I'm back from a specialist maker of angiography equipment that sells through dealers. It wants a ceiling-mounted C-arm for hybrid operating rooms, where the team needs the floor free. The machine has seven powered axes that aim an X-ray beam through a fixed isocentre. Four 19-inch screens, moved by hand, hang from the same ceiling. Volume is 100 sets a year.

**Given**
- Ceiling steel is 2,845 mm above the floor. It has two lines of M12 fixings 1,868 mm apart, with eleven pairs a line at 500 mm pitch, and may be tapped elsewhere.
- The table puts the isocentre 1,070 mm above the floor.
- Carried units: tube 62 kg, collimator 30 kg, flat panel 24 kg (482 x 452 mm) and grid 1.5 kg. Drapes and a second grid add 3 kg.
- Supply is 200 V three-phase, 3 kVA.

**Needed**
- At most 1,500 kg on the ceiling, screens included.
- 2.5 m of travel along the table and 800 mm across. It must work from the head end and from both sides.
- A 200 degree sweep at 50 degrees/s or more for 3D images. In the other plane, 45 degrees one way and 90 the other.
- Detector face adjustable from 250 to 400 mm from the isocentre.
- With the beam upright, 800 mm free beside the isocentre. The C stays 50 mm off the floor in every pose.
- Central ray within 1 mm of the isocentre before calibration.
- IEC 60601-1 and 60601-2-43. It may not press on a person with more than 150 N, and no single broken part may let a load fall.
- Screens swing with less than 50 N and adjust 250 mm in height.
- Surfaces are wiped with disinfectant daily. Dealers' fitters must be able to change one cable without taking the arm down.
- Works cost up to 60,000 dollars, without carried units and cabinets.

The designer's answer:

### What hangs, and how far out

My mass budget by link, all estimates: bridge 180 kg, carriage and swivel 170, support arm 250, sleeve 120, C 130, tube end 110, detector end 60, cables 30. With 150 kg of rails and 135 kg of screen suspension that makes 1,335 kg. As drawn, rails, rack and cable tray weigh some 90 kg more than this, and the links together about as much less.

The arm stands to one side, so with the C upright the swivel sees about (250 x 1.2 + 120 x 1.15 + 130 x 0.58) x 9.81 = 5.0 kN m. Rolling the C adds up to 4%.

The floor fixes the C. Nothing at the tube end may lie more than 1,020 mm from the isocentre, and 800 mm must stay free inside. I take radii of 900 and 985 mm. The outermost corner, an ear on the lower tip, lies √(990² + 110²) = 996 mm out.

### Keeping the isocentre still

| Choice | Taken | What loses, and why |
|---|---|---|
| Swivel axis | Through the isocentre | An axis 500 mm nearer the arm shifts the isocentre 1,000 mm across when the arm changes sides; only 900 mm of cross travel fits between the rails |
| Second tilt | Open C sliding through a short sleeve | A closed ring needs a bearing over 1,600 mm in bore, and can't leave the table sideways |
| C's unbalance, 930 N at its rim | Held by drive and brake | A counterweight at that radius weighs 95 kg, over half of the 165 kg in hand |
| Arm | Hollow aluminium casting, 18 mm wall | At equal mass a steel shell is about 6 mm thick, and its double curves must be formed and welded |
| Covers of the C and its arm | Vacuum-formed | Injection moulds for a pod over a metre long, spread over 100 sets a year, don't fit a works cost of 60,000 dollars |

### A carriage that wants to tip

Carriage and arm weigh 8.5 kN, so 5.0 kN m puts their weight 0.59 m off centre. The outer wheels stand only 0.28 m out. I therefore set the outer wheels on the lower tracks and the inner ones, 0.18 m out, against the upper tracks. With the arm pointing along the cross travel, the loaded outer pair then carries 14.2 kN, or 7.1 kN a wheel. Diagonal positions load one wheel more, and are to be tested. Eccentric collars set each wheel to one track.

Rails this far apart won't stay parallel, so both bridges are guided by one 25 mm square bar under the drive rail. Their wheels float on the other rail.

### Seven axes: need against supply

| Axis | Needs | Drive gives, rated | What carries it |
|---|---|---|---|
| Long travel | 0.02 x 10.3 kN + 1,050 kg x 0.3 m/s² = 520 N | 850 N | Rack, eight wheels |
| Cross travel | 0.02 x 19.9 kN + 870 x 0.3 = 660 N | 850 N | Rack, eight wheels |
| Swivel | 800 kg m² x 0.35 rad/s² = 280 N m, plus friction | 750 N m | Ring rated 281 kN static; sees 2 x 5.2/0.297 + 3 = 38 kN |
| Propeller | About 860 N m to hold the C at worst | 1,000 N m, peak 1,600 | Ring rated 173 kN; sees 2 x 3.9/0.2275 + 4 = 38 kN |
| Roll | 930 N x 0.985 m = 916 N m, plus roller friction while moving | 1,200 N m, peak 2,000 | Two belts of 11 kN each |
| Detector lift | 63 kg x 9.81 = 618 N | 670 N | 16 x 4 ball screw, two profile rails |
| Detector turn | 30 kg, 20 mm off centre: 6 N m | 20 N m | Crossed-roller ring |

The propeller makes the 3D sweep. Its 240 degrees leave 20 at each end for run-up: 50²/(2 x 20) = 62 degrees/s², or about 275 N m on 250 kg m². With the holding torque that stays under the peak. At 60 degrees/s its motor turns 10 x 400 = 4,000 rpm, and must be ordered for that.

In the sleeve, seven pairs of rollers span 24 degrees of the C, set to its outer and inner tracks in turn. With the C upright, two pairs 20 degrees apart can hold its 300 kg: 300 x 9.81/sin 20° = 8.6 kN on each pair, or 4.3 kN a roller if the neighbours take none. Neither this nor the carriage wheels' 7.1 kN has yet been set against the rollers' rated loads, which must be done before release. With the C level, the weight also bears on the smaller side rollers; that case is to be tested.

### Materials and processes at 100 a year

| Pieces | Material | Process | What it asks of the shape |
|---|---|---|---|
| Rails, bridge beams | 6061-T6 | Extruded, sawn, jig-drilled | Wheel channel and track seats lie in the section |
| C beam | 6061-T6 | Extruded, rolled, aged, milled | Stock on the track seats, milled true after rolling |
| Tracks | Stainless 420 | Sawn; rolled for the C | Flat strips, bonded in a 0.2 mm elastic gap; the C's are also screwed at both ends |
| Support arm, sleeve frame | A356 | Sand-cast, milled | Draft; few machined seats |
| Carriage plate, bridge ends, sleeve sides | S235 | Laser-cut, drilled | Flat; only the carriage plate is ground |
| Propeller gear and pinion | 42CrMo4 | Hobbed, hardened, ground | Pinion pressed on a spline, as the load reverses |
| Tube cradle, lift head | 6061-T6 | Cut and milled | Dowelled seats |
| Covers of arm, sleeve, C and detector; caps | ABS V0 | Vacuum-formed, 3 mm | Draft, sunk screws; long shells in halves |
| Covers of bridge and carriage | 5052-H32 | Laser-cut, bent | 2 mm sheet, straight bends |

Rollers, rings, gearmotors, belts, ball screw, energy chains and the screens' lifting column are bought.

### Touching a patient, and one broken part

Capacitive electrodes at detector, collimator and pod slow the drives to a creep before contact there; from 60 degrees/s, with the C's weight driving it on, they may be too late, which is to be tested. By the sum they are: at peak torque the C stops in 1.05²/(2 x (1,600 - 860)/250) = 0.19 rad, 170 mm at the pod, and they reach 150 there. So each fast sweep must first be run at a creep, with a switch held down through both runs. Pads can't replace that, as the tower's top, 1.3 m out, runs on for 250 mm. All other turns of the propeller must keep to 15 degrees/s, which cuts this to 0.26²/(2 x 740/250) x 1.3 m = 15 mm, plus the way run while sensors and drives react. Closed caps over detector and collimator float on four springs each, 50 N together. They yield sideways at up to 110 N, and switches that open within 3 mm brake every axis.

Either roll belt holds the C alone. The lift has a safety nut, and steel catches reach into the channels between the C-arm's wheels. The rest still needs catches at the screens' trolleys, retainers through the bores of the bearing rings, a steel spine in the arm, steel ties from the sleeve's sides to the propeller hub in case the cast frame breaks, and brakes on propeller hub and C themselves. The lift needs a spring-closed clamp on its rails, and a sensor on the column that closes it if the screw breaks; the rails have only 350 - 250 - 92 = 8 mm free, so some stroke must go. The C, the propeller hub, the lift's head and column, the screens' boom, post and turntable, and all other single parts in a load's path, such as carriage plate, tube plate and lift sole, have no backup either, and each needs a second load path. Loads, room and way in have to be worked out for all of these. Their weight comes off the 165 kg in hand, and some of it off what the propeller and roll drives can spare.

### Centring the beam

The cradle's seats and the upper tip are milled on the C after rolling. Dowels place the tube plate, whose one bore centres both tube and collimator. I estimate 0.8 mm of error at the isocentre.

### Screens

The boom swings against a disc brake: 0.4 x 2.9 kN x 31.5 mm = 37 N m, or 41 N at the screens 0.89 m out. The lifting column gives 300 mm.

### Cables, assembly, service

Energy chains of 175 mm radius cross both travels. The bundle then drops through the swivel, runs inside the arm and through the propeller hub, and reaches the C in a hose loop. Coils behind swivel and propeller wind and unwind, so there are no slip rings. Chains, conduits and clamps open lengthwise, so one cable can be changed with its plugs on.

Rails go up first, then the bridge with its carriage, run in from the rail's end. Arm, sleeve frame with its near side, and C follow, then belts, the sleeve's far side, tube, detector lift, the far covers that the hose passes, cables, flat panel and the other covers. The screen bridge enters last.

### Check against the brief

| Target | Verdict |
|---|---|
| 1,500 kg | To be shown: 1,335 kg by estimate, which leaves 165 kg for the backups and pads, whose weight is still to be worked out |
| Travel 2.5 m and 800 mm | Met: 2,875 and 900 mm; the screen bridge must first be pushed aside for the near end |
| Head end and both sides | Met: 270 degrees |
| 3D sweep | Met by range and rating: 240 degrees, 60 degrees/s; steadiness to be tested |
| Second tilt | Met: 50 and 100 degrees |
| Detector 250 to 400 mm | Met: 200 to 450 mm; 442 at the grid latches. The lift's clamp may take only what lies beyond the need |
| 800 mm free; 50 mm off the floor | Met: 900 mm level with the isocentre, though the pod's end comes in to about 760 mm some 200 mm lower; 74 mm for the C, while the sag of its hose loop is to be tested |
| Central ray 1 mm | Not shown: the estimated 0.8 mm leaves 0.2 for sag, which must be worked out for every pose and then tested; if it is more, C, sleeve or arm must be stiffer |
| IEC standards | To be tested |
| 150 N | To be tested at the caps; missed elsewhere: the pod's flanks are rigid and only sense, and tower, sleeve, arm and the bare C do neither. All but the C need soft pads that brake every axis when pressed; their thickness, which costs room at the table, follows from stopping distances still to be worked out. The C runs through the sleeve and can't be padded, so there a rise in torque must stop the drives, which is to be tested. In the fast sweep only the held switch guards a person who steps in |
| No load falls | Missed: roll belts, lift nut and the C-arm's wheels are backed up, but arm, sleeve frame, bearing rings, lift screw, the gear trains of propeller and roll, and the screens' trolleys are not, nor are the other single parts named above |
| Screens | 300 mm met; 41 N to be tested |
| 3 kVA | To be tested; the seven motors add up to 2,380 W and the screens to 180. The screens' lifting column, oil pump, collimator, flat panel, brakes, peaks, losses and power factor must still be added; if the sum passes 3 kVA, the controls must limit which axes run together |
| Disinfectant; cable change | To be tested |
| Cost | Not shown: parts and assembly must still be priced at 100 sets a year. Served by sand casting, extrusion, laser-cut plate, vacuum forming and bought rollers |

Two more points stay open:
- The bundle bends tighter than usual at the swivel (about 88 mm against 98) and in the roll loop (114 against 186). So does the screens' hose (50 against 132). All three need wider bends, or cables and hoses rated for the present ones, and then a flex test.
- The lift drive has only 8% in hand, on an estimated mass and without guide friction or run-up. Once these are known, it may need a stronger motor.

Trade-offs I accept:
- The pod's seals are squeezed by only a quarter.
- The plug plate in the pod needs a hand behind it while plugging.

Two faults I don't accept:
- The arm's earth screw bears on cast skin. Its seat must be milled bare, or a fault could leave the arm live.
- Cut edges on the screen frame and some plates and covers aren't broken yet. All that a hand can reach must be, before coating.

I haven't yet put these two changes, or the slow first run, speed limit, torque stop, backups and pads named above, into the model that follows. Each one guards a person, so I hold back its release for all of them.

design.py (build123d, millimetres) builds the pieces and their assembly, and ends with product, the parts list, where each made piece names the folder of its shop programs. Its other words: bodies: what moves as one, the first standing still; joins: how the copies of a body hold; joints: a tree, each at 0 in the pose drawn; stops: copies that meet at the end of a range; couples: gears, screws, belts and cables; followers: pushed along until they touch; springs: their two ends; order: each copy with the way it comes from, and how far; show: about six seconds of the product at work; stands: false if it is held, hung or bolted down; mounted: what a wall, door or bench holds; part_of: the larger machine; yearly: how many are made in a year; spec: the ratings, loads, sizes and flows of such a product; drives: what moves each axis; tools: tool points with their payload; unit: two parts of one bought reducer or screw; harnesses: wires and cables with their ends, holds and runs, cut to length; tolerances: datums, sizes and fits that matter, by piece. Part 1 of 7:

FILE: design.py
"""Ceiling-mounted angiography C-arm: seven driven axes that aim an X-ray beam through a fixed isocentre."""
import functools
import math
from bisect import bisect
from collections import namedtuple
from itertools import accumulate, cycle

from build123d import *


EAST, WEST, FAR, NEAR, UP, DOWN = (1, 0, 0), (-1, 0, 0), (0, 1, 0), (0, -1, 0), (0, 0, 1), (0, 0, -1)
SIDES = (-1, 1)


def polar(radius, angle):
    return radius * math.cos(math.radians(angle)), radius * math.sin(math.radians(angle))


def on_arc(radius, angle, y=0):
    """A point about the roll axis; the angle rises from the propeller axis toward the detector."""
    x, z = polar(radius, angle)
    return x, y, z


def circle(diameter, count, first=0):
    return [polar(diameter / 2, first + 360 * k / count) for k in range(count)]


def square(width, height=None, at=(0, 0)):
    return [(at[0] + i * width / 2, at[1] + j * (height or width) / 2) for i in SIDES for j in SIDES]


def at_x(x, spots):
    return [(x, y, z) for y, z in spots]


def at_y(y, spots):
    return [(x, y, z) for x, z in spots]


def at_z(z, spots):
    return [(x, y, z) for x, y in spots]


# Threads: ISO 261 coarse pitch, ISO 273 clearance hole, ISO 4762 head, counterbore
# Cap screws are of class 12.9; screws and studs without a lock nut go in with thread locker
Thread = namedtuple("Thread", "pitch clear head sink")
M = {2: Thread(0.4, 2.4, 3.8, 4.5), 3: Thread(0.5, 3.4, 5.5, 6.5), 4: Thread(0.7, 4.5, 7, 8), 5: Thread(0.8, 5.5, 8.5, 10),
     6: Thread(1, 6.6, 10, 11), 8: Thread(1.25, 9, 13, 15), 10: Thread(1.5, 11, 16, 18), 12: Thread(1.75, 13.5, 18, 20)}
KEYS = {8: (2, 0.8, 1), 10: (3, 1.2, 1.4), 20: (6, 2.5, 2.8), 25: (8, 3, 3.3), 32: (10, 3, 3.3)}  # DIN 6885 by shaft: width, key proud of the shaft, keyway depth
SLIP = 0.03  # taken off a keyed shaft
# The C's weight reverses on the propeller pinion, so that is pressed onto an ISO 14 spline 6 x 26 x 32. With three quarters of the flanks
# bearing, they see 44 MPa from the weight and 82 at peak torque: count, minor diameter, width, interference on the width
SPLINE = (6, 26, 6, 0.02)
# That shaft runs through its gearbox and ends this far under the back face, where the anvil of the press bears on it and spares the bearings
SHAFT_TAIL_SINK = 1
SHAFT_SHOULDER, END_WASHER, END_SCREW = 6, (36, 4), (6, 16, 13.44)  # DIN 332 centre thread; ISO 10642 thread, length and head
PILOT_PLAY, WIDE_PLAY = 0.04, 0.2  # taken off a spigot; off a large one in a milled bore
MESH_PLAY = 1  # round the pilot of a gearbox that is shifted to set its pinion's mesh
END_WASHER_ROOM = 40
LEAD_IN = 0.5
DOWEL, SHORT_DOWEL = (8, 32), (8, 20)

# Room. The machine hangs: z = 0 is the lowest point of the C, and the floor lies under it
FLOOR = -84.5
CEILING = FLOOR + 2845
ISO = FLOOR + 1070

# Stud-type track rollers: tyre, width, face ring, stud, pitch, stud length, plain length, eccentric collar, its length, its throw.
# Each is turned in its reamed hole until it runs on one track only, and is then locked by its nut
Roller = namedtuple("Roller", "d width face stud pitch length plain collar collar_l throw")
WHEEL = Roller(47, 24, 0.8, 20, 1.5, 40.5, 19.5, 24, 18, 1)
ROLL_WHEEL = Roller(35, 18, 0.8, 16, 1.5, 32.5, 15.5, 20, 14, 1)
GUIDE = Roller(26, 12, 0.6, 10, 1, 23, 11, 13, 10, 0.5)
WHEEL_PLAY, GUIDE_PLAY = 1, 0.4  # to the other track of an extruded channel; across the gauge of two channels
ROLL_PLAY, ROLL_GUIDE_PLAY = 0.6, 0.1  # the same in the milled ways of the C
GUIDE_GRIP, NUT_WINDOW, NUT_SLOT = 12, (18, 54), 28  # a 16 mm spanner swings 60 degrees in the window; an open slot takes a socket
GLUE_GAP = 0.2  # elastic polyurethane, which lets steel and aluminium grow apart
PLATE = 20  # every plate that carries rollers
BUFFER_D, BUFFER_L = 40, 30
SENSOR_D, SENSOR_L, LONG_SENSOR_L, SENSOR_GAP = 12, 60, 87, 2
MARK_D, MARK_DEPTH, MARK_LEAD = 18, 6, 7  # the blind holes at which a limit sensor drops out, just past each end of a range


def marks(limits, radius=None):
    """Where a joint would stand with its limit sensor over the middle of each mark; radius is the sensor's, on a hinge."""
    return [end + side * (math.degrees(MARK_LEAD / radius) if radius else MARK_LEAD) for side, end in zip(SIDES, limits)]


# Ceiling rails; across a section u runs outward from the open face and v up from the underside
RAIL_L, RAIL_W, RAIL_H = 5500, 105, 79
RAIL_IN, RAIL_FAR = 868, 1875
SHIM = (190, 60, 6)
RAIL_Z = CEILING - SHIM[2] - RAIL_H
RAIL_MID = RAIL_FAR - RAIL_L / 2
RAIL_WHEEL_V = 40
RAIL_VOID = (40, 92, 10, 69)
TRACK_W, TRACK_T, TRACK_U = 25, 4, 1  # toughened stainless steel
CHANNEL, NOSE_U, NOSE_T = 25, 24, 2  # the channel's depth, and the nose that keeps each track's edge
STATIONS = [500 * k for k in range(-5, 6)]
RAIL_BOLT_U = (54, 78)  # the heads pass the lower wall, and bear on the upper one
RAIL_END_SCREWS = [(34, 12), (34, 67)]
RAIL_END_T, RAIL_END_REACH = 10, 35
PLATE_U = -GUIDE.d / 2  # mid-plane of a roller plate
# Both bridges are guided by pairs of rollers on one steel bar under the drive rail: 790 MPa under the drive's peak racking force, 2.2 kN.
# Their wheels float on the other rail, whose distance may stray 2 mm each way
GUIDE_BAR, GUIDE_BAR_U, GUIDE_BAR_PLAY = 25, 84.5, 0.1
GUIDE_BAR_SCREW, GUIDE_BAR_SCREWS = (8, 30), range(-2625, 2626, 250)  # ISO 4762 thread and length
# The screws float in the bar, which is set parallel to the rail before they are tightened: ISO 273 coarse hole, counterbore depth, position tolerance
GUIDE_BAR_HOLE, GUIDE_BAR_SINK, GUIDE_BAR_ZONE = 10, 9, 1
BAR_ROLLERS = [GUIDE_BAR_U - PLATE_U + side * (GUIDE_BAR + GUIDE.d) / 2 for side in SIDES]  # from a roller plate's mid-plane

# Racks and gears: module, teeth, face width. The propeller pair is induction-hardened
Gear = namedtuple("Gear", "module teeth width")
TRAVEL_PINION = Gear(2, 36, 22)
SWIVEL_GEAR, SWIVEL_PINION = Gear(3, 140, 19.5), Gear(3, 20, 25)
PROP_GEAR, PROP_PINION = Gear(4, 68, 35), Gear(4, 17, 36)
TURN_GEAR, TURN_PINION = Gear(1.5, 100, 12), Gear(1.5, 20, 13)
BACKLASH = 0.04  # modules, on each wheel
RACK_U, RACK_W, RACK_LINE, RACK_FLANGE, RACK_SCREW_U = 4, 20, 18, 10, 34
LONG_RACK_L, CROSS_RACK_L = 3300, 1300
LONG_RACK_SCREWS = [300 * k for k in range(-5, 6)]
RACK_HOLE = 7  # ISO 273 coarse for M6
CROSS_RACK_SCREWS = [300 * k for k in range(-2, 3)]


def pitch_r(gear):
    return gear.module * gear.teeth / 2


# Right-angle servo gearmotors: box, depth, pilot, pilot length, shaft, shaft length, hub length, bolt square, bolt,
# motor flange, motor length, side of the motor that carries the socket, way the plug comes out
Drive = namedtuple("Drive", "box depth pilot pilot_l shaft shaft_l hub square bolt motor motor_l side out")
TRAVEL_DRIVE = Drive(80, 80, 50, 12, 20, 46, 22, 62, 6, 60, 115, DOWN, DOWN)
SWIVEL_DRIVE = Drive(100, 100, 70, 59, 25, 84, 21, 78, 8, 60, 135, DOWN, NEAR)
PROP_DRIVE = Drive(120, 100, 80, 8, 32, 47, 32, 96, 10, 80, 140, UP, EAST)
ROLL_DRIVE = Drive(80, 72, 50, 3, 20, 76, 70, 62, 6, 60, 135, UP, UP)
NECK_L, SOCKET = 30, 22

# Ranges
LONG_RANGE = (-1600, 1275)
CROSS_RANGE = (-450, 450)  # all that the bridge, which ends under the rails, has room for
SWIVEL_RANGE = (-45, 225)  # 135 each way from the head of the table
PROP_RANGE = (-120, 120)
ROLL_RANGE = (-50, 100)
LIFT = 250
TURN_RANGE = (-90, 90)

# Bridge, from the middle of its underside
BRIDGE_Z = FLOOR + 2603
BEAM_W, BEAM_H, BEAM_WHEEL_V, BEAM_LIP = 100, 128, 88, 10
BEAM_VOID, BEAM_PORT = (40, 90, 10, 118), (11, 13)
BEAM_IN, FRONT_BEAM_IN = 460, 912
BEAM_ENDS = [(1, BEAM_IN), (-1, BEAM_IN), (-1, FRONT_BEAM_IN)]
END_X = RAIL_IN + PLATE_U
BEAM_L = 2 * END_X - PLATE
BEAM_SCREWS = [(u, v) for u in (41, 88) for v in (13, 115)]
BEAM_COVER_SCREWS = [(65, along) for along in (-750, -250, 250, 750)]
END_FRONT, END_REAR = -FRONT_BEAM_IN - BEAM_W, RAIL_FAR - BUFFER_L - LONG_RANGE[1]
END_H, END_EAR_H, END_EARS = RAIL_Z - BRIDGE_Z, 227, (-770, 380)
END_WHEEL_Z = END_H + RAIL_WHEEL_V
WHEEL_PAIR = 100
END_TROLLEYS, END_GUIDES = (-915, 475), (-770, 440)
GUIDE_ANGLE, GUIDE_ANGLE_Z, GUIDE_ANGLE_SCREWS = (130, 65, 12, 60), END_H - GUIDE_BAR - 2, square(32, 22, (0, 41))  # legs, wall, length
CATCH, CATCH_SCREWS = (22, 40, 36), [(-10, 0), (10, 0)]
LONG_PINION_AT = (-865, END_H - RACK_LINE - pitch_r(TRAVEL_PINION))
LONG_RACK_Y = LONG_PINION_AT[0] - 6 * math.pi * TRAVEL_PINION.module
LONG_LIMIT_AT, LONG_COUNTER_AT, END_TIE_AT = (-805, END_WHEEL_Z), (-620, END_H - RACK_LINE), (-665, 138)
BRIDGE_COVER_X, BRIDGE_FRONT, BRIDGE_REAR, FRONT_H, SIDE_H = 902, -1020, 574, 152, 112
SIDE_POSTS = [(-976, 64), (-785, 40)]  # behind the front ends of the side covers
OPENING = (800, 487)
SHEET = 2
STOP_ANGLE, STOP_X, STOP_BUFFER_Z = (90, 8, 80), 770, 55
STOP_SCREWS = [(BEAM_W - BEAM_SCREWS[0][0], along) for along in (-20, 20)]

# Energy chains cross both travels. They lie on their sides on glide strips, the long one between the walls of a tray
CHAIN, CHAIN_BORE, CHAIN_PITCH = (70, 76), (52, 57), 56  # outside and inside: across the bend, along its axis
LONG_CHAIN, CROSS_CHAIN = (29, 22), (8, 14)  # links: lying, towed
TRUNK_D, CHAIN_R, CHAIN_END, CHAIN_AXIS, CHAIN_SCREWS = 48, 175, (80, 60, 79), 41, square(40)
CHAIN_ROOM = 2 * CHAIN_AXIS + 1
LONG_LEAD, CROSS_LEAD = ((lying - towed) * CHAIN_PITCH + math.pi * CHAIN_R for lying, towed in (LONG_CHAIN, CROSS_CHAIN))
LONG_CHAIN_X, LONG_CHAIN_Y = (1090 + 2 * CHAIN_R, 1090), (560 - LONG_LEAD, 560)  # fixed end, towed end
CROSS_CHAIN_X, CROSS_CHAIN_Y = (135 + CROSS_LEAD, 135), (-535 - 2 * CHAIN_R, -535)
GLIDE_W, GLIDE_T, GLIDE_L, DECK_GLIDE_L = 30, 3, 1600, 600
BRACKET = 4
TOW_Z, TOW_DROP, TOW_LANE = 123, 30, 975  # the trunk runs forward under the rail, well inside the monitors' hose
TOW_PATH = [(END_X + PLATE / 2 + BRACKET, 60), (END_X + PLATE / 2 + BRACKET, TOW_Z), (1020, TOW_Z)]
TOW_HALF, TOW_TONGUE = 440, [(TOW_PATH[-1][0], 40), (1135, 230, 20), (1135, 595, 8), (1045, 595, 8), (925, 440)]
TOW_SCREWS = [(y, 80) for y in (-400, 0, 400)]
TOW_CLAMPS = [(LONG_CHAIN_X[1], 270), (TOW_LANE, -80), (TOW_LANE, -420)]
CABLE_HOLE_AT, CABLE_HOLE_D = (-700, 94), 70
TRAY_Z, TRAY_T, TRAY_Y, TRAY_L, TRAY_LIP, DECK_T = BRIDGE_Z + TOW_Z - TOW_DROP - CHAIN_ROOM, 6, 510, 1630, 45, 3  # its two lengths meet at TRAY_Y
CHAIN_LANE = 48  # from a leg of a chain to the wall beside it
TRAY_WALLS, TRAY_H = (LONG_CHAIN_X[0] + CHAIN_LANE, LONG_CHAIN_X[1] - CHAIN_LANE), CEILING - TRAY_Z
TRAY_PATH = [(TRAY_WALLS[0] + 95, TRAY_H), (TRAY_WALLS[0], TRAY_H), (TRAY_WALLS[0], 0), (TRAY_WALLS[1], 0), (TRAY_WALLS[1], TRAY_LIP)]
TRAY_BOLT_X, TRAY_BOLTS = TRAY_WALLS[0] + 35, (115, 815, 1515)
PANEL_Y, PANEL_X, PANEL_W = -900, 1325, 260
PANEL_PATH = [(0, 160), (0, 0), (50, 0)]
PANEL_SCREWS = [(30, -100), (30, 100)]
PANEL_SOCKET, PANEL_GROMMET = (-70, 128), (80, 45)
SERVO_SOCKETS = dict(zip(("long", "cross", "swivel", "propeller", "roll", "lift", "turn"), [(y, z) for z in (35, 77) for y in range(-105, 22, 42)]))
PANEL_EARTHS = dict(zip(("bridge", "carriage", "arm", "sleeve", "C"), [(y, 140) for y in range(6, 111, 26)]))
SERVO_SOCKET = (26, 20, 16, 17, 20)  # collar, thread, its length, nose, its length
BULKHEAD, BULKHEAD_CUT, BULKHEAD_SCREWS = (93, 43, 28), (65, 35), (83, 32)  # size 10 B housing
GROMMET, BRIDGE_GROMMET = (36, 44, 52), (64, CABLE_HOLE_D, 78)  # bore, groove, rim

# Carriage, from the middle of the underside of its plate
CARRIAGE_Z = FLOOR + 2635
CHEEK_Y = BEAM_IN + PLATE_U
CARRIAGE, CARRIAGE_T = (660, 2 * CHEEK_Y - PLATE), 24  # the edges that seat the cheeks are ground square and parallel
RIB_X, RIB_HALF, RIB_H, RIB_END_H, RIB_SCREWS = (CARRIAGE[0] - PLATE) / 2 - 2, 395, 110, 26, range(-375, 376, 125)
CHEEK_HALF = BEAM_L / 2 - BUFFER_L - CROSS_RANGE[1]
CHEEK_WHEEL_Z = BRIDGE_Z + BEAM_WHEEL_V - CARRIAGE_Z
CHEEK_LOW, CHEEK_TOP, CHEEK_EAR = -10, 83, (-125, 55, 197)
CHEEK_TROLLEYS, CHEEK_GUIDES = (-230, 230), (-328, 328)
CHEEK_SCREW, CHEEK_SCREWS = (10, 40, 22.4), [(x, CARRIAGE_T / 2) for x in range(-300, 301, 120)]  # ISO 10642 thread, length and head
CROSS_RACK_Z = BRIDGE_Z + BEAM_H + RACK_LINE - CARRIAGE_Z
CROSS_PINION_AT = (0, CROSS_RACK_Z + pitch_r(TRAVEL_PINION))
CROSS_LIMIT_AT, CROSS_COUNTER_AT = (-100, CHEEK_WHEEL_Z), (-100, CROSS_RACK_Z)
CARRIAGE_WINDOWS, CARRIAGE_WINDOW = [(190, -290), (190, 290)], (170, 150)
CARRIAGE_COVER_X, CARRIAGE_COVER_H, CARRIAGE_COVER_HOLE, CARRIAGE_POSTS = 338, 45, 560, square(580, 800)
DECK_WALL = CHAIN_LANE - CROSS_CHAIN_Y[0]
DECK_X, DECK_TONGUE, DECK_PATH = (-570, 390), (635, 575), [(495, 0), (DECK_WALL, 0), (DECK_WALL, 65)]
DECK_SCREWS = [(x, -BEAM_IN - 65) for x in (-500, 50, 600)]
DECK_Z = BRIDGE_Z + BEAM_H + DECK_T
CROSS_TOW_Z = DECK_Z + CHAIN_ROOM - CARRIAGE_Z
CROSS_TOW_PATH = [(CHEEK_Y + PLATE / 2 + BRACKET, 104), (CHEEK_Y + PLATE / 2 + BRACKET, CROSS_TOW_Z), (590, CROSS_TOW_Z)]
CROSS_TOW_X = (-45, CROSS_CHAIN_X[1] + 32)
CARRIAGE_CLAMP_AT, CARRIAGE_CLAMP_LIFT, CHEEK_CLAMP_AT, CHEEK_CLAMP_LIFT = (50, -210), 65, (-268, 0), 30
CARRIAGE_BOARD_AT = (-130, 250)
# A bracket carries the trunk's clamp down through the swivel. From there the trunk lies in the arm's head as a flat coil, which winds
# and unwinds like a clock spring, so that the stretch in the bore isn't twisted
SWIVEL_BRACKET_T, SWIVEL_BRACKET_Y, SWIVEL_CLAMP_AT, SWIVEL_CLAMP_DIP = 6, (0, 50), (25, -140), 25
SWIVEL_BRACKET_PATH, SWIVEL_BRACKET_SCREWS = [(68, -182), (68, CARRIAGE_T), (275, CARRIAGE_T)], [(x, SWIVEL_CLAMP_AT[0]) for x in (215, 260)]

# Earth screws, each on its own plate
BRIDGE_EARTH, CARRIAGE_EARTH, ARM_EARTH, SLEEVE_EARTH, MAST_EARTH, SOLE_EARTH = (-640, 25), (240, -130), (48, 33), (1135, -105), (150, 1000), (180, 20)
SOLE_BOND, CARRIER_EARTH, TRAY_BOND = (55, 62), (-105, -105), (50, 160)
C_EARTH_Y, C_EARTHS = -78, {"mast bond": -53, "lift bond": -55, "C earth": -62, "tube bond": -65}  # on the C's belly, by angle

# Crossed roller bearings: bore, outside, width, rollers' circle, roller, holes a ring, inner circle, thread, outer circle, counterbore depth
Ring = namedtuple("Ring", "bore outer width pitch roller count inner_circle thread outer_circle sink")
SWIVEL_RING = Ring(210, 380, 40, 297.3, 16, 16, 240, 12, 350, 13)
PROP_RING = Ring(160, 295, 35, 227.5, 14, 12, 184, 10, 270, 10.8)
TURN_RING = Ring(55, 120, 15, 85, 6, 8, 65, 5, 105, 5.4)
SWING_RING = Ring(80, 165, 22, 124, 8, 10, 97, 5, 148, 5.4)
RELIEF = 2


def relief_d(ring):
    """The hollow in the outer ring's seat that clears the inner ring."""
    return round(ring.pitch + ring.roller)


# Swivel. The carriage plate, the spacer and the gear are ground on both faces, and three dowels centre the bearing
SWIVEL_DOWELS = circle(SWIVEL_RING.outer + DOWEL[0] + PILOT_PLAY, 3)
SWIVEL_SPACER_D, SWIVEL_SPACER_T, SWIVEL_COLLAR_D, SWIVEL_BORE, SPIGOT_L = 280, 5.5, 218, 180, 8
SWIVEL_GEAR_EYES = circle(330, 4, 45)  # for lifting eyes
SWIVEL_PINION_AT = (-pitch_r(SWIVEL_GEAR) - pitch_r(SWIVEL_PINION), 0)
SWIVEL_STOP_R, SWIVEL_PIN_ANGLE, STOP_POST, STOP_POST_SCREW = 250, -90, (40, 62), (12, 45)
SWIVEL_POSTS = [polar(SWIVEL_STOP_R, SWIVEL_PIN_ANGLE + end + side * 8) for side, end in zip(SIDES, SWIVEL_RANGE)]
SWIVEL_LIMIT_R, SWIVEL_LIMIT_ANGLE = 230, 95
SWIVEL_COUNTER_AT = polar(pitch_r(SWIVEL_GEAR), 140)

# Support arm, from the isocentre. Rows: angle, inner radius, outer radius, half width, fullness
ARM_ROWS = [(-4.5, 1330, 1552, 160, 4.5), (10, 1330, 1568, 162, 5), (20, 1330, 1570, 165, 5), (30, 1330, 1558, 168, 5),
            (45, 1330, 1532, 172, 5), (60, 1330, 1506, 178, 5), (75, 1330, 1490, 186, 5), (86, 1336, 1484, 186, 5)]
ARM_WALL = 18
HEAD_LOW, HEAD_TOP, HEAD_LOW_R, HEAD_TOP_R, HEAD_ROOF = 1324, 1500, 205, 302, 30
HEAD_SEAT_D, HEAD_DECK, HEAD_LEAD_IN = 350, HEAD_TOP - 2, 3.5
HEAD_OPENING, LID_D, LID_T, LID_SCREWS = 290, 350, 3, circle(320, 4, 45)
FOOT_R, FOOT_FRONT, FOOT_INSIDE, FOOT_SEAM, FOOT_BACK = 175, 1314, 1341, 1470, 1562
# The trunk is clamped half way along the arm, behind a hatch in its far flank, between the coils of swivel and propeller
HATCH_R, HATCH_ANGLE, HATCH_Y, CLAMP_PAD_Y = 1430, 45, 178, -144
HATCH, HATCH_WINDOW, HATCH_SCREWS, CLAMP_PAD = (220, 140, 45), (180, 100, 25), square(130, 120), (130, 90, 15)

# Propeller drive
HUB_FLANGE_D, HUB_FLANGE_T, HUB_SPIGOT, HUB_BORE = 212, 15, 150, 100
HUB_X, PROP_SEAT_D = FOOT_FRONT - PROP_RING.width, PROP_RING.outer + WIDE_PLAY
PROP_GEAR_X, PROP_GEAR_SEAT, PROP_GEAR_SCREWS = 1345, 4, circle(130, 12, 15)
PROP_PINION_AT = (0, pitch_r(PROP_GEAR) + pitch_r(PROP_PINION))
DRIVE_PLATE_X, DRIVE_PLATE_T, DRIVE_PLATE_HALF, DRIVE_PLATE_TOP = 1384, 12, 126, 440
DRIVE_BOSSES, DRIVE_BOSS_D = square(190, 180, (0, 240)), 32
PROP_LIMIT_R, PROP_LIMIT_ANGLE, PROP_COUNTER_ANGLE, FOOT_RIM_D, FOOT_RIM_H = 100, 105, 124, 336, 3
PROP_STOP_R, PROP_STOP_EDGE, PROP_BUFFER, STOP_BOLT = 115, 40, (50, 16), (16, 25, 12, 18)  # the bolt's shoulder, its length, thread, its length
ARM_POSTS = [((side * 70, 150), 145) for side in SIDES] + [((side * 52, 325), 125) for side in SIDES]
# A bracket under two of the gear's screws holds the trunk aslant behind the hub, where it starts a second coil in the arm's foot
PROP_BRACKET_PATH, PROP_BRACKET_HALF, DRIVE_PLATE_R = [(52, 0), (81, 0), (81, 120)], 30, 89
PROP_CLAMP_Z, PROP_CLAMP_LEAN = 90, 50
ARM_CLAMP_AT, ARM_BOARD_AT, ARM_BOARD_POST_L = (88, 400), (-85, 392), 30

# C beam, from the isocentre
C_IN, C_OUT, C_HALF, C_ENDS = 900, 985, 110, (-105, 76)
C_MID = (C_IN + C_OUT) / 2
C_EDGE, C_VOID = 4, (920, 961, 68)
C_TRACK_W = 20
SIDE_TRACK_W, SIDE_TRACK_T = 17, 3  # let into each flank for the guide rollers
WAY_CLEAR = ROLL_WHEEL.d + ROLL_PLAY
WAY_IN, WAY_OUT = (C_MID + side * (WAY_CLEAR / 2 + TRACK_T + GLUE_GAP) for side in SIDES)
C_TRACK_Y, SIDE_TRACK_R = C_HALF - C_TRACK_W / 2, C_OUT - SIDE_TRACK_W / 2
# Each track is bonded into its milled seat, and screwed at both ends, where no roller runs
TRACK_SCREW_ANGLES, SIDE_SCREW_ANGLES, BELT_CLAMP_ANGLES = ((C_ENDS[0] + inset, C_ENDS[1] - inset) for inset in (0.5, 1.2, 2.5))
WHEEL_TRACK_SCREW, SIDE_TRACK_SCREW = (4, 25, 8.96), (3, 8, 6.72)  # ISO 10642 thread, length and head
SIDE_TRACK_ZONE, TIP_DOWEL_ZONE = 0.4, 0.02  # position tolerances of holes that must meet
# Two belts side by side: either one alone holds the C's unbalance, 930 N, at a twelfth of its breaking load
BELT_W, BELT_T, BELT_Y, BELT_GROOVE = 30, 4, 17, 66
BELT_CLAMP, BELT_CLAMP_SCREWS, BELT_CLAMP_RAMP = (72, 108, 5), square(40, 88), (1, 25)  # its ends are ramps: height of the edge, angle
BELT_TOOTH_W, BELT_TOOTH_H = 3, 2
BELT_ANCHOR_D, BELT_ANCHOR_T, BELT_ANCHOR_TIP, DRILL_POINT = 70, 8, 40, 118
C_INLET_D, C_INLET_ANGLE = 60, -23
TIP_CAP_T, TIP_T, TIP_SCREWS, TIP_GRIP = 12, 16, square(64, 180), 6
TIP_DOWELS = [(-34, 0), (22, 0)]  # they take the detector's twist
TIP_EAR = (5, 13)  # over the C's back, width
TIP_HEAD_SCREWS, TIP_CABLE_AT, TIP_CABLE_D = square(50, 28), (0, 52), 30
SCALE_Y, SCALE_W, SCALE_T, ROLL_LIMIT_Y = 90, 10, 0.5, 65

# Sleeve, from the isocentre
BAND_ROWS = [(-13.5, 900, 1060, 169, 6), (5, 900, 1045, 169, 6), (25, 900, 1092, 169, 6)]
FUNNEL_ROWS = [(985, -222, 395, 162, 6), (1040, -238, 372, 162, 6), (1130, -220, 278, 162, 6), (1220, -190, 202, 162, 5), (1306, -162, 162, 161, 3)]
SLEEVE_BACK, SLEEVE_WALL = HUB_X - HUB_FLANGE_T, 25
SLEEVE_HALF = C_HALF + GUIDE.d / 2 - PLATE / 2
FRAME_OUTSIDE = [(985, -190), (1040, -195), (1200, -152), (SLEEVE_BACK, -122), (SLEEVE_BACK, 122), (1200, 168), (1110, 252), (998, 362), (938, 358)]
FRAME_INSIDE = [(946, 332), (988, 336), (1092, 233), (1184, 148), (SLEEVE_BACK - SLEEVE_WALL, 108), (SLEEVE_BACK - SLEEVE_WALL, -106), (1192, -128), (1038, -170), (990, -165)]
FRAME_SCREWS = [(1005, -179), (1115, -161), (1196, -140), (1251, -65), (1251, 65), (1192, 158), (1101, 242), (985, 349)]
FRAME_DOWELS, DOWEL_SLOT = [(1060, -176), (1046, 297)], (10, 8.05)
ROLL_WHEEL_ANGLES, ROLL_GUIDE_ANGLES = range(-3, 22, 4), (-1, 7, 19)
SIDE_IN, SIDE_ENDS, GUIDE_SEAT = 922, (-9.5, 23.3), 984
# The cover's mouths leave less than a finger's 8 mm round the C. Wipers fill the guideways at the lower mouth, and the stops at the upper one
MOUTH_GAP = 7
WIPER_W, WIPER_T, WIPER_ENDS, WIPER_SCREWS = 33, 20, (-13.5, -4.3), [polar(C_MID, -5.2), polar(C_MID, -8.4)]
# Steel blocks on both sleeve sides end the roll: the tip plate meets the upper ones 1.5 degrees past the range, before any covers meet,
# and the tip cap's ears meet the lower ones a degree past it. Radius, angle of the face, width, signed length, thickness, thread, screws
Stop = namedtuple("Stop", "radius angle width length thickness thread screws")
ROLL_STOPS = {"Upper stop": Stop(C_MID, C_ENDS[1] + ROLL_RANGE[0] - 1.5, 32, -36, WIPER_T, 8, [(side * 8, -27.5) for side in SIDES]),
              "Lower stop": Stop(C_OUT + 8, C_ENDS[0] + ROLL_RANGE[1] + 1, 14, 26, 16, 6, [(0, 7), (0, 18)])}
PULLEY_D, PULLEY_TEETH, PULLEY_R, PULLEY_ANGLE, BELT_PITCH = 81.6, 52, 1080, 6, 5
TENSION_HOLE, TENSION_BAR, JACK_REACH, WIDE_WASHER = 11, (18, 84, 12), 6, (17, 6.4, 3)  # the roll gearmotor shifts 2.5 each way
IDLER_D, IDLER_W, SPACER_D, AXLE_D = 60, 70, 32, 25
IDLER_R, IDLER_OFF = C_OUT + BELT_T + IDLER_D / 2, PULLEY_D / 2 + BELT_T + IDLER_D / 2
IDLER_ANGLES = [PULLEY_ANGLE + side * math.degrees(math.asin(IDLER_OFF / IDLER_R)) for side in SIDES]
SENSOR_BAR, SENSOR_BAR_R, SENSOR_BAR_ANGLE = (25, 15), 1012, -3.8
SLEEVE_OUTLET_AT, STOP_BUTTON_AT, SLEEVE_BOARD_AT = (1140, -45), (1030, 250), (1160, 55)
SHELF_POSTS, SHELF_POST_L = [(1212, 50), (1212, 88)], 25
SLEEVE_POSTS, SLEEVE_POST_L = [(965, -122), (955, 265), (1215, 30)], 20
HOSE_D, HOSE_FITTING_D, HOSE_FLANGE, HOSE_SCREWS, HOSE_STUB, ELBOW_R = 53, 64, 76, 60, 25, 60
SERVICE_WINDOW = [(1075, -125), (1198, -95), (1198, 112), (1122, 165), (1122, 55), (1075, 55)]

# Covers
WALL, DIMPLE_R = 3, 9
SEAM = 0.3  # each shell is trimmed this far short of the plane on which it meets its mate

# Tube end, from the isocentre
HULL_ROWS = [(-116, 655, 885, 172, 3.5), (-102, 600, 897, 192, 4), (-90, 578, 897, 195, 4), (-75, 598, 897, 195, 4), (-62, 645, 897, 188, 4),
             (-52, 672, 897, 170, 4), (-42, 735, 897, 138, 4), (-32, 772, 897, 118, 4.5), (-14, 780, 897, 114, 5)]
HULL_ENDS = (7, 4)
HUMP_ROWS = [(-660, -205, 235, 166, 4), (-570, -198, 212, 162, 4), (-500, -178, 182, 156, 4.5), (-385, -166, 166, 148, 5)]
# A swage runs along each shoulder of the pod and sweeps down toward its nose: x, z, height
SWAGE, SWAGE_R = [(-185, -720, -1.5), (-150, -680, 2), (-90, -645, 3), (0, -632, 3), (150, -630, 3), (280, -622, 2), (400, -600, -1.5)], 14
FOCUS = 730
TUBE_Z, TUBE_D, TUBE_X, TUBE_PORT, TUBE_SCREWS = -FOCUS - 45, 170, (-190, 230), (140, 120), square(110, 90)
CRADLE_TOP, CRADLE_X, CRADLE_ENDS, TOE_R, TOE_ANGLES = -672, (-125, 150), (-104, -72), 875, (-102, -76.5, -73.5)
CRADLE_Y = C_HALF - PLATE / 2
CRADLE_SCREWS = [(x, side * CRADLE_Y) for x in (-105, 10, 130) for side in SIDES]
CRADLE_POSTS, CRADLE_POST_L = [(-80, -740), (110, -740)], 70
# The cradle's seats are milled on the C with its ways, and the tip is faced. Dowels place the cradle's sides and the plate, whose bore centres
# tube and collimator: the central ray meets isocentre and panel within 0.8 mm, and calibration takes up the rest
CRADLE_DOWEL_ANGLE, PLATE_DOWEL_X = sum(CRADLE_ENDS) / 2, 70
TUBE_PLATE, BEAM_WINDOW, PORT_SPIGOT_L = (340, 2 * C_HALF, 15), 80, 5
COLLIMATOR, COLLIMATOR_TOP, COLLIMATOR_SCREWS, DOSE_METER = (250, 220), -442, square(300, 120), (150, 150, 9)
LUG_Y, LUG_ENDS, LUG_IN, LUG_TOES, LUG_POST, LUG_POST_L = 70, (-39, -20), 800, (-38, -21), polar(845, -34), 30
OUTLET_AT, POD_CLAMP_ANGLE, BELLY_CLAMP = (840, -26), -48, (-40.5, -48)
# The trunk ends at a plate in the pod, where the harnesses of the C and of the pod's cap are plugged to it: plug, radius, angle, hole
C_PLUGS = {"lift": ("M17 8", 797, -51, 22), "turn": ("M17 8", 762, -51, 22), "panel": ("M12 4", 797, -48.5, 16), "image": ("LC", 762, -48.5, 18),
           "proximity": ("M8 4", 802, -46.4, 12.5), "detector guard": ("M8 3", 780, -46.4, 12.5), "pod guard": ("M8 3", 780, -53.2, 12.5)}
PLUG_PLATE = [(824, -31.5), (800, -31.5), (800, -41), (744, -46), (744, -54.5), (824, -54.5)]  # radius, angle
PLUG_POSTS, PLUG_POST_L = [polar(812, angle) for angle in (-35.5, -32.5)], 50
PLUG_PLATE_Y = PLATE / 2 - LUG_Y + PLUG_POST_L
POD_CAP, POD_CAP_SCREWS = (356, 318, 85, 41, 20), square(230, 170)
EXCHANGER = (200, 90, 100)  # under the tube: length, width, reach from its axis

# Collision caps: closed, thin enough for the beam, and lapped over the covers. Each floats on four sprung plungers, which touch no bore:
# the acetal cone on each one's tail rests in a 90 degree seat, and its flange holds a switch shut. A push along the beam lifts the cones
# against 50 N of springs; one across it rides them up their seats at 75 N (110 where the detector's cap hangs). The switches open within
# 3 mm either way; 12 mm along the beam and 3 across it are left, and a creeping C stops in 1
CAP_TRAVEL, CAP_FLOAT, CAP_DIMPLE, CAP_DIMPLE_R = 15, 6, 8, 18
GUARD_H, GUARD_W = 45, 50
CONE_SEAT, CONE_H, CONE_FLANGE, CONE_SCREW = 28, 8, (64, 4), (5, 20, 11.2)
PLUNGER_D, PLUNGER_L, PLUNGER_LAND = 10, GUARD_H + CAP_TRAVEL - CONE_H, 8
PLUNGER_BORE = PLUNGER_D + 2 * CAP_FLOAT
CAP_GUIDE_L, CAP_GUIDE_POST_L, CAP_GUIDE_SCREWS = 220, 20, square(2 * POD_CAP_SCREWS[-1][0], 76)
SPRING_D, SPRING_WIRE, SPRING_COILS, SPRING_FREE, SPRING_L = 27, 1.6, 10, 88, GUARD_H + CAP_TRAVEL - PLUNGER_LAND
SPRING_ROOM, SPRING_SEAT = 36, (28, 3)
SWITCH, SWITCH_SCREWS = (6.4, 20, 10), [(-4.75, 7), (4.75, 7)]
LEVER_REACH, LEVER_ROLLER = 6, 4.8  # the flange lies 13 from the switch's screws at rest; the switch opens at 15 +- 0.8
LEVER_HINGE, LEVER_AXLE, LEVER_RANGE = (-8.5, 1 - LEVER_REACH), (7, -LEVER_ROLLER / 2), (-3, 25)
# Electrodes round the detector, the collimator and the pod's flanks and nose sense a body or the table, and the drives brake to a creep.
PROXIMITY_H, PROXIMITY_T, PROXIMITY_BOX, COLLIMATOR_STRIP_Z = 18, 1.5, (60, 16), 120  # height, thickness, amplifier
ELECTRODE_X, ELECTRODE_Z, ELECTRODE_R = (-290, 250), (-795, -685), 100
ELECTRODE_POSTS, ELECTRODE_POST_L = [(-110, -770), (135, -715)], 50
ELECTRODE_Y = C_HALF + ELECTRODE_POST_L

# Detector lift, from the isocentre. Rows: height, front, back, half width, fullness
TOWER_ROWS = [(605, 56, 229, 114, 7), (1100, 58, 229, 114, 7), (1285, 62, 229, 113, 7)]
SKIRT_ROWS = [(605, -115, 221, 106, 7), (632, -85, 221, 106, 7), (685, -15, 221, 106, 7), (750, 40, 221, 106, 7), (820, 64, 221, 106, 7), (1090, 66, 221, 106, 7)]
TOWER_LOW, TOWER_APRON_X, TIP_GAP_X, TIP_GAP_Z = 820, 185, 200, (866, 966)
LIFT_LOW, LIFT_TOP, LIFT_HALF, LIFT_WING, LIFT_WING_T = 875, 955, 25, 75, 18
LIFT_MID = (LIFT_LOW + LIFT_TOP) / 2
COLUMN_X, COLUMN_WEB, COLUMN_HALF, COLUMN_WALL, COLUMN_BACK, COLUMN_LIP = 84, 12, 88, 10, 198, 124
COLUMN_Z, COLUMN_STEP, COLUMN_WINDOW = (632, 1232), 840, (56, 826)
COLUMN_SCREWS = [(x, side * (COLUMN_HALF - COLUMN_WALL / 2)) for x in (90, 125, 160, 190) for side in SIDES]
WAY_X, WAY_Y, WAY_L, WAY_Z, WAY_H = COLUMN_X + COLUMN_WEB, 54, 350, 1040, 30
WAY_SCREWS, BLOCK_SCREWS = range(-150, 151, 60), square(32, 50)
LIFT_FACE, LIFT_NOSE, LIFT_STOP_Y = WAY_X + WAY_H, WAY_X + 4, 17
LIFT_STOPS = [(LIFT_STOP_Y, LIFT_LOW - M[8].head / 2), (LIFT_STOP_Y, LIFT_TOP + LIFT + M[8].head / 2)]
SCREW_X, SCREW_D, SCREW_LEAD, SCREW_L = 140, 16, 4, 310
SUPPORT, SUPPORT_SCREWS = (44, 10, 36, 17), square(31, at=(SCREW_X, 0))  # FK12 unit: flange, its thickness, body, its length
COUPLING_KEYHOLES, KEYHOLE_D = [(SCREW_X + 9, LIFT_LOW + z) for z in (19, 45)], 7  # for the key that tightens the coupling
NUT_D, NUT_L, NUT_SCREWS = 28, 42, circle(38, 4, 45)  # with the safety nut, which holds the column if the balls are lost
COUPLING, COUPLING_BORE_L, SCREW_END_D = (25, 38), 13, 10
LIFT_MOTOR, LIFT_MOTOR_SCREWS = (40, 120, 30, 8, 25), circle(46, 4, 45)  # flange, length, pilot, shaft, its length
NUT_PLATE, NUT_PLATE_SCREWS = (162, 24, 15), [(x, side * y) for x, y in ((COLUMN_X + COLUMN_WEB / 2, 35), (COLUMN_LIP - 8, COLUMN_HALF - COLUMN_WALL / 2)) for side in SIDES]
MAST_T, MAST_SCREWS, MAST_POSTS, MAST_POST_L = 12, [(175, 900), (175, 935)], [(150, 1115), (150, 1205)], 65
LOOP_X, LOOP_FIXED_Z, LOOP_MOVING_Z = 178, 1025, 815
SKIRT_SCREWS, SKIRT_POST_L = [(150, 670), (125, 800), (112, 1040)], 10

# Detector and its turn, from the isocentre
SOLE_T, SOLE_NOSE_R, SOLE_HOLE = 20, 66, 92
SOLE_Z = COLUMN_Z[0] - SOLE_T
TURN_X = pitch_r(TURN_GEAR) + pitch_r(TURN_PINION)
TURN_MOTOR, TURN_MOTOR_SCREWS = (40, 135, 22, 10, 52), square(30)  # flange, length, neck, shaft, its length
TURN_HUB_D, TURN_BORE, TURN_GEAR_Z = 76, 44, 579
TURN_NECK_L, PINION_HUB, SET_SCREW = 27, (20, 10), (4, 5)  # diameters and lengths
# The heads of two screws in the gear meet the tip of one in the sole just past the turn's range, before the cables wind up
PANEL_STOP_R, PANEL_STOP_ANGLE, SOLE_STOP_SCREW, GEAR_STOP_SCREW = 67, -45, (10, 40), (6, 10)
SOLE_STOP = polar(PANEL_STOP_R, PANEL_STOP_ANGLE)
GEAR_STOPS = [polar(PANEL_STOP_R, PANEL_STOP_ANGLE - end - side * 10.5) for side, end in zip(SIDES, TURN_RANGE)]
DETECTOR_FACE, DETECTOR_TOP, DETECTOR_SEAM = 450, 600, 500
DETECTOR, DETECTOR_CAP, DETECTOR_HOLE = (526, 496, 40), (547, 517, 50, 54, 11), 216
PANEL, PANEL_Z = (482, 452, GUARD_H), DETECTOR_FACE + CAP_DIMPLE + WALL + CAP_TRAVEL
PANEL_POSTS, PILLAR_D, PILLAR_L, PANEL_SINK = square(410), 30, 50, 11
CARRIER_T, CARRIER_SCREWS = 8, square(300)
CAP_SCREWS = square(PANEL[0] - GUARD_W, 300)
# The grid is a cassette on the cap's face. It slides in two rails, between two sprung latches; a thumb draws either one back to take it out
GRID, GRID_PLAY = (400, 380, 3), 0.3
GRID_RAIL, GRID_LAP = (20, 230, 6), 5
GRID_RAIL_SCREWS = [(GRID[0] / 2 + 8, y) for y in (-95, 0, 95)]
LATCH, LATCH_BOLT, LATCH_THROW, LATCH_SCREWS = (48, 20, 6), (10, 3), 10, [(29, 0), (41, 0)]
LATCH_AT = (GRID[0] / 2 + 3, (GRID[1] + LATCH_BOLT[0]) / 2 + 0.1)

# Monitor suspension: bridge from the middle of its underside, boom from the middle of its carriage
MONITOR_Y, MONITOR_BEAM_L, MONITOR_BEAM_IN, MONITOR_CARRIAGE_X = -1590, 2000, 135, -35
TROLLEY_HALF, TROLLEY_BASE, TROLLEY_TOP, TROLLEY_EAR, TROLLEY_WHEEL, TROLLEY_GUIDE = MONITOR_BEAM_IN + RAIL_W, 30, 100, 165, 205, 130
TROLLEY_SCREWS = [side * (MONITOR_BEAM_IN + u) for side in SIDES for u in RAIL_BOLT_U]
GUIDE_PLATE, GUIDE_PLATE_ROLLER, GUIDE_PLATE_SCREWS = (138, 109), 94, [(0, y) for y in (-90, -55, 55, 90)]  # reach, half width
DRAG_PAD_D, DRAG_PAD_L = 30, 30  # hard felt, squeezed 2 mm against the back of the channel
TROLLEY_Y, MONITOR_PLATE_T = MONITOR_BEAM_IN + PLATE_U, 11.5
MONITOR_Z = RAIL_Z - TROLLEY_BASE - RAIL_H
BOOM, BOOM_WALL, BOOM_CORNER, BOOM_X, BOOM_DROP = 80, 5, 7.5, (-125, 1025), 330
BOOM_INLET_X, POST_X, SWING_X = -65, 950, 60
# The boom swings by hand against a disc brake, and the screens turn against felt; a lifting column sets their height
SWING_RANGE, SCREEN_TURN_RANGE, SCREEN_LIFT_RANGE = (-5, 180), (-120, 80), (-100, 200)
SWING_SPACER, SWING_FLANGE = (118, 4), (170, 22)
# The brake lies in the bearing's bore. A screw sets four disc springs to 2.9 kN, and they follow the lining's wear: at a friction of 0.4
# that is 37 N m, or 41 N at the screens
BRAKE_LINING, BRAKE_PLATE_T, BRAKE_DOWELS, BRAKE_DOWEL_PLAY = (76, 50, 3), 10, circle(60, 2), 0.05
DISC_SPRING, DISC_SPRINGS, THRUST_PAD = (45, 22.4, 1.75, 2.35), 4, (32, 4, 22, 8)  # outside, bore, thickness, height as set; head, its height, spigot, its length
BRAKE_Z = -SWING_SPACER[1] - SWING_RING.width - RELIEF + BRAKE_LINING[2]
THRUST_Z = BRAKE_Z + BRAKE_PLATE_T + DISC_SPRINGS * DISC_SPRING[3]
HANGER_T, HANGER_X, HANGER_FINGER, HANGER_SCREWS = 15, (-78, 116), 24, (-58, -20, 20, 58)  # from the swing's axis
HANGER_TOP = -SWING_SPACER[1] - SWING_RING.width - SWING_FLANGE[1]
BOOM_BOLTS = [(SWING_X + x, -BOOM_DROP) for x in (-58, 19, 96)]
HOUSING, HOUSING_AT, HOUSING_SCREWS, HOUSING_POST_L = (720, 270, 30, 105, 20), (275, -148), square(140, 140, (-195, 0)), 40
POST_D, POST_L, POST_SPIGOT_L, POST_SCREWS = 80, 12, 5, square(28)
TURNTABLE, TURNTABLE_SEAT, TURN_STOP_R, FELT_DISC = (160, 28), 12, 70, (50, 13)
LIFTER_RAM, LIFTER_BODY, LIFTER_TOP_SCREWS, LIFTER_SCREWS = (76, 560), (110, 100, 520), square(50), (-170, -60, 60, 170)
LIFTER_CLAMP_Z, LIFTER_SOCKET_Z, SCREEN_CABLES_D = 0, 220, 25
SCREEN, SCREEN_BEZEL, SCREEN_Z, SCREEN_TURN, SCREENS = (410, 335, 55), 17, FLOOR + 1642, 201, square(420, 350)
SCREEN_SCREWS = square(100)  # VESA 100
GLASS_ROOM = 1.5
SCREEN_FRAME_T, HANDLE_D, HANDLE_HALF, HANDLE_REACH, HANDLE_R, HANDLE_DROP = 8, 20, 380, 120, 50, 387
FESTOON_RING_AT, FESTOON_CLAMP_AT, CEILING_OUTLET = (80, 425), (64.5, 940), (1080, -2080)
HOSE_RING = (120, 12)  # bore, bar
MONITOR_RANGE = (RAIL_FAR - RAIL_L + BUFFER_L + TROLLEY_HALF - MONITOR_Y, END_FRONT - BUFFER_L - TROLLEY_HALF - MONITOR_Y)
MONITOR_STOP_X, MONITOR_EAR = 1014, (80, 160)  # ears on the beams' end plates meet buffers on the ceiling, under which the C-arm's bridge passes
MONITOR_CROSS_RANGE = tuple(side * (MONITOR_BEAM_L / 2 - BUFFER_L - TROLLEY_HALF) - MONITOR_CARRIAGE_X for side in SIDES)

# Node boards
BOARD, BOARD_SCREWS, BOARD_POST_L = (80, 60, 1.6), square(70, 50), 10
BUS_NETS = ("+24V", "GND", "BUS_A", "BUS_B", "STOP1", "STOP1_BACK", "STOP2", "STOP2_BACK")
# Two-shell clamps by bore: length, height, screw pitch
CARRIAGE_TRUNK_D, ARM_TRUNK_D, HUB_TRUNK_D, POD_TRUNK_D, C_BUNDLE_D, LOOP_D = 46, 42, 40, 37, 18, 16  # the trunk thins as its cables leave it
CLAMPS = {bore: size for bores, size in (([HOSE_D, TRUNK_D, CARRIAGE_TRUNK_D], (86, 66, 66)), ([ARM_TRUNK_D, HUB_TRUNK_D, POD_TRUNK_D], (71, 58, 52)),
                                         ([SCREEN_CABLES_D], (50, 36, 33)), ([C_BUNDLE_D, LOOP_D, 14], (42, 33, 26))) for bore in bores}
CLAMP_W, CLAMP_BAR = 30, (118, 15)
TIE_MOUNT = (20, 20, 5)

# ---------------------------------------------------------------- sketches and features

BELOW, ABOVE = (Align.CENTER, Align.CENTER, Align.MAX), (Align.CENTER, Align.CENTER, Align.MIN)


def facing(point, out, across=None):
    return Location(Plane(point, x_dir=across, z_dir=out))


def plane_x(x):
    """Sketches in (y, z); extrudes toward +x."""
    return Plane.YZ.offset(x)


def plane_y(y):
    """Sketches in (x, z); extrudes toward -y."""
    return Plane.XZ.offset(-y)


def plane_z(z):
    return Plane.XY.offset(z)


def outline(*corners):
    """A face through corners (x, y, corner radius, radius of the arc on to the next corner); the radii may be left off."""
    with BuildSketch(mode=Mode.PRIVATE) as sketch:
        with BuildLine():
            for a, b in zip(corners, corners[1:] + corners[:1]):
                if len(a) > 3:
                    RadiusArc(a[:2], b[:2], a[3])
                else:
                    Line(a[:2], b[:2])
        make_face()
        for corner in corners:
            if len(corner) > 2 and corner[2]:
                fillet(sketch.vertices().sort_by_distance((*corner[:2], 0))[0], corner[2])
    return sketch.face()


def panel(x0, x1, y0, y1, radius=0):
    return outline((x0, y0, radius), (x1, y0, radius), (x1, y1, radius), (x0, y1, radius))


def centred(width, height, radius=0, at=(0, 0)):
    return panel(at[0] - width / 2, at[0] + width / 2, at[1] - height / 2, at[1] + height / 2, radius)


def sector(inner, outer, start, end, radius=0):
    return outline((*polar(outer, start), radius, -outer), (*polar(outer, end), radius), (*polar(inner, end), radius, inner), (*polar(inner, start), radius))


def bend_radius(thickness):
    return 1.5 * thickness


def folded(path, thickness):
    """The section of a sheet with square bends that lies left of path."""
    ways = [(Vector(b) - Vector(a)).normalized() for a, b in zip(path, path[1:])]
    lefts = [Vector(-way.Y, way.X) * thickness for way in ways]
    shifts = [lefts[0], *(a + b for a, b in zip(lefts, lefts[1:])), lefts[-1]]
    turns = [None, *(a.cross(b).Z > 0 for a, b in zip(ways, ways[1:])), None]
    radius = lambda left, outside: 0 if left is None else bend_radius(thickness) + thickness * (left == outside)
    return outline(*[(*p, radius(left, True)) for p, left in zip(path, turns)],
                   *[(p[0] + s.X, p[1] + s.Y, radius(left, False)) for p, s, left in zip(path, shifts, turns)][::-1])


def teeth(gear):
    """20 degree involute teeth, one of them on +x."""
    pitch, pressure = pitch_r(gear), math.radians(20)
    base, root, tip = pitch * math.cos(pressure), pitch - 1.25 * gear.module, pitch + gear.module
    involute = lambda angle: math.tan(angle) - angle
    half = lambda r: math.degrees((math.pi / 2 - BACKLASH) / gear.teeth + involute(pressure) - involute(math.acos(min(base / r, 1))))
    radii = [max(base, root) + (tip - max(base, root)) * share for share in (0, 0.15, 0.5, 1)]
    foot = math.degrees(0.28 * gear.module / root) if base - root > gear.module / 2 else 0  # the round that the hob leaves on a small pinion
    edges = []
    for k in range(gear.teeth):
        middle, step = 360 * k / gear.teeth, 360 / gear.teeth
        for side in SIDES:
            edges.append(Edge.make_spline([Vector(polar(r, middle + side * half(r))) for r in radii]))
            if foot:
                edges.append(Edge.make_three_point_arc(*(polar(r, middle + side * (half(base) + foot * share)) for r, share in ((root, 1), (root + gear.module / 4, 0.3), (base, 0)))))
            elif root < base:
                edges.append(Edge.make_line(*(polar(r, middle + side * half(base)) for r in (root, base))))
        edges.append(Edge.make_line(*(polar(tip, middle + side * half(tip)) for side in SIDES)))
        edges.append(Edge.make_line(polar(root, middle + half(root) + foot), polar(root, middle + step - half(root) - foot)))
    face = Face(Wire.combine(edges)[0])
    return face if face.normal_at().Z > 0 else -face


def block(x0, x1, y0, y1, z0, z1, mode=Mode.ADD):
    with Locations(((x0 + x1) / 2, (y0 + y1) / 2, (z0 + z1) / 2)):
        Box(x1 - x0, y1 - y0, z1 - z0, mode=mode)


def bosses(points, out, diameter, height):
    with Locations(*[facing(point, out) for point in points]):
        Cylinder(diameter / 2, height, align=ABOVE)


def holes(points, out, diameter, depth):
    with Locations(*[facing(point, out) for point in points]):
        Cylinder(diameter / 2, depth, align=BELOW, mode=Mode.SUBTRACT)


def clear_holes(points, out, size, depth, sunk=0):
    holes(points, out, M[size].clear, depth)
    if sunk:
        holes(points, out, M[size].sink, sunk)


def countersunk_holes(points, out, screw, depth, over=0):
    """On a curved face the cones start over it."""
    bore, head = M[screw[0]].clear / 2, screw[2] / 2 + over
    holes(points, out, 2 * bore, depth)
    with Locations(*[facing(point, out) * Pos(0, 0, over) for point in points]):
        Cone(bore, head, head - bore, align=BELOW, mode=Mode.SUBTRACT)


def blind_taps(points, out, size, depth=None):
    depth = depth or 2.5 * size
    holes(points, out, size, depth)
    holes(points, out, size - M[size].pitch, depth + 3 * M[size].pitch)


def dowel_holes(points, out):
    holes(points, out, DOWEL[0], DOWEL[1] / 2 + 2)
    holes(points, out, DOWEL[0] - 0.3, DOWEL[1] / 2 + 5)


def short_dowel_holes(points, out):
    holes(points, out, SHORT_DOWEL[0], SHORT_DOWEL[1] / 2 + 3)


def guide_seats(points, out, through, window=NUT_WINDOW):
    """Holes in a plate's edge for the collars of guide rollers, each with a window behind it for the nut."""
    for point in points:
        extrude(Plane(point, x_dir=out, z_dir=through) * centred(*window, 3, (-GUIDE_GRIP - window[0] / 2, 0)), PLATE, both=True, mode=Mode.SUBTRACT)
    holes(points, out, GUIDE.collar, GUIDE_GRIP)


def turned(*corners):
    """Revolves corners (radius, z, corner radius) about z."""
    revolve(Plane.XZ * outline(*corners), Axis.Z)


def swept(face, start, end):
    """Revolves a section in (radius, y) about the roll axis."""
    revolve(Rot(0, -end, 0) * face, Axis.Y, end - start)


def keyed_bore(shaft, length):
    width, _, depth = KEYS[shaft]
    Cylinder(shaft / 2, length, align=ABOVE, mode=Mode.SUBTRACT)
    Cone(shaft / 2 + LEAD_IN, shaft / 2, LEAD_IN, align=ABOVE, mode=Mode.SUBTRACT)
    block(0, shaft / 2 + depth, -width / 2, width / 2, 0, length, Mode.SUBTRACT)


def spline_section(shaft, width, minor=SPLINE[1]):
    with BuildSketch(mode=Mode.PRIVATE) as section:
        with PolarLocations(shaft / 2, SPLINE[0]):
            Rectangle(shaft / 2, width)
        Circle(minor / 2)
        Circle(shaft / 2, mode=Mode.INTERSECT)
    return section.face()


def clamp_screws(bore, at, across):
    """The two screws of a cable clamp, in the plane of its seat."""
    return [(at[0] + side * across[0] * CLAMPS[bore][2] / 2, at[1] + side * across[1] * CLAMPS[bore][2] / 2) for side in SIDES]


def board_screws(at, upright=False):
    return [(at[0] + (v if upright else u), at[1] + (u if upright else v)) for u, v in BOARD_SCREWS]


def along_x(station, across):
    return station, across


def along_z(station, across):
    return across, station


def along_arc(station, across):
    return polar(across, station)


def domed(row, depth):
    """Rows that close a body at row over depth, from its tip inward."""
    station, low, high, wide, fullness = row
    middle, half = (low + high) / 2, (high - low) / 2
    return [(station + depth * (0.8 * (1 - (1 - f ** 2.6) ** (1 / 2.6)) + 0.2 * f), middle - half * f, middle + half * f, wide * f, fullness)
            for f in (0.04, 0.3, 0.5, 0.7, 0.82, 0.91, 0.97, 1)]
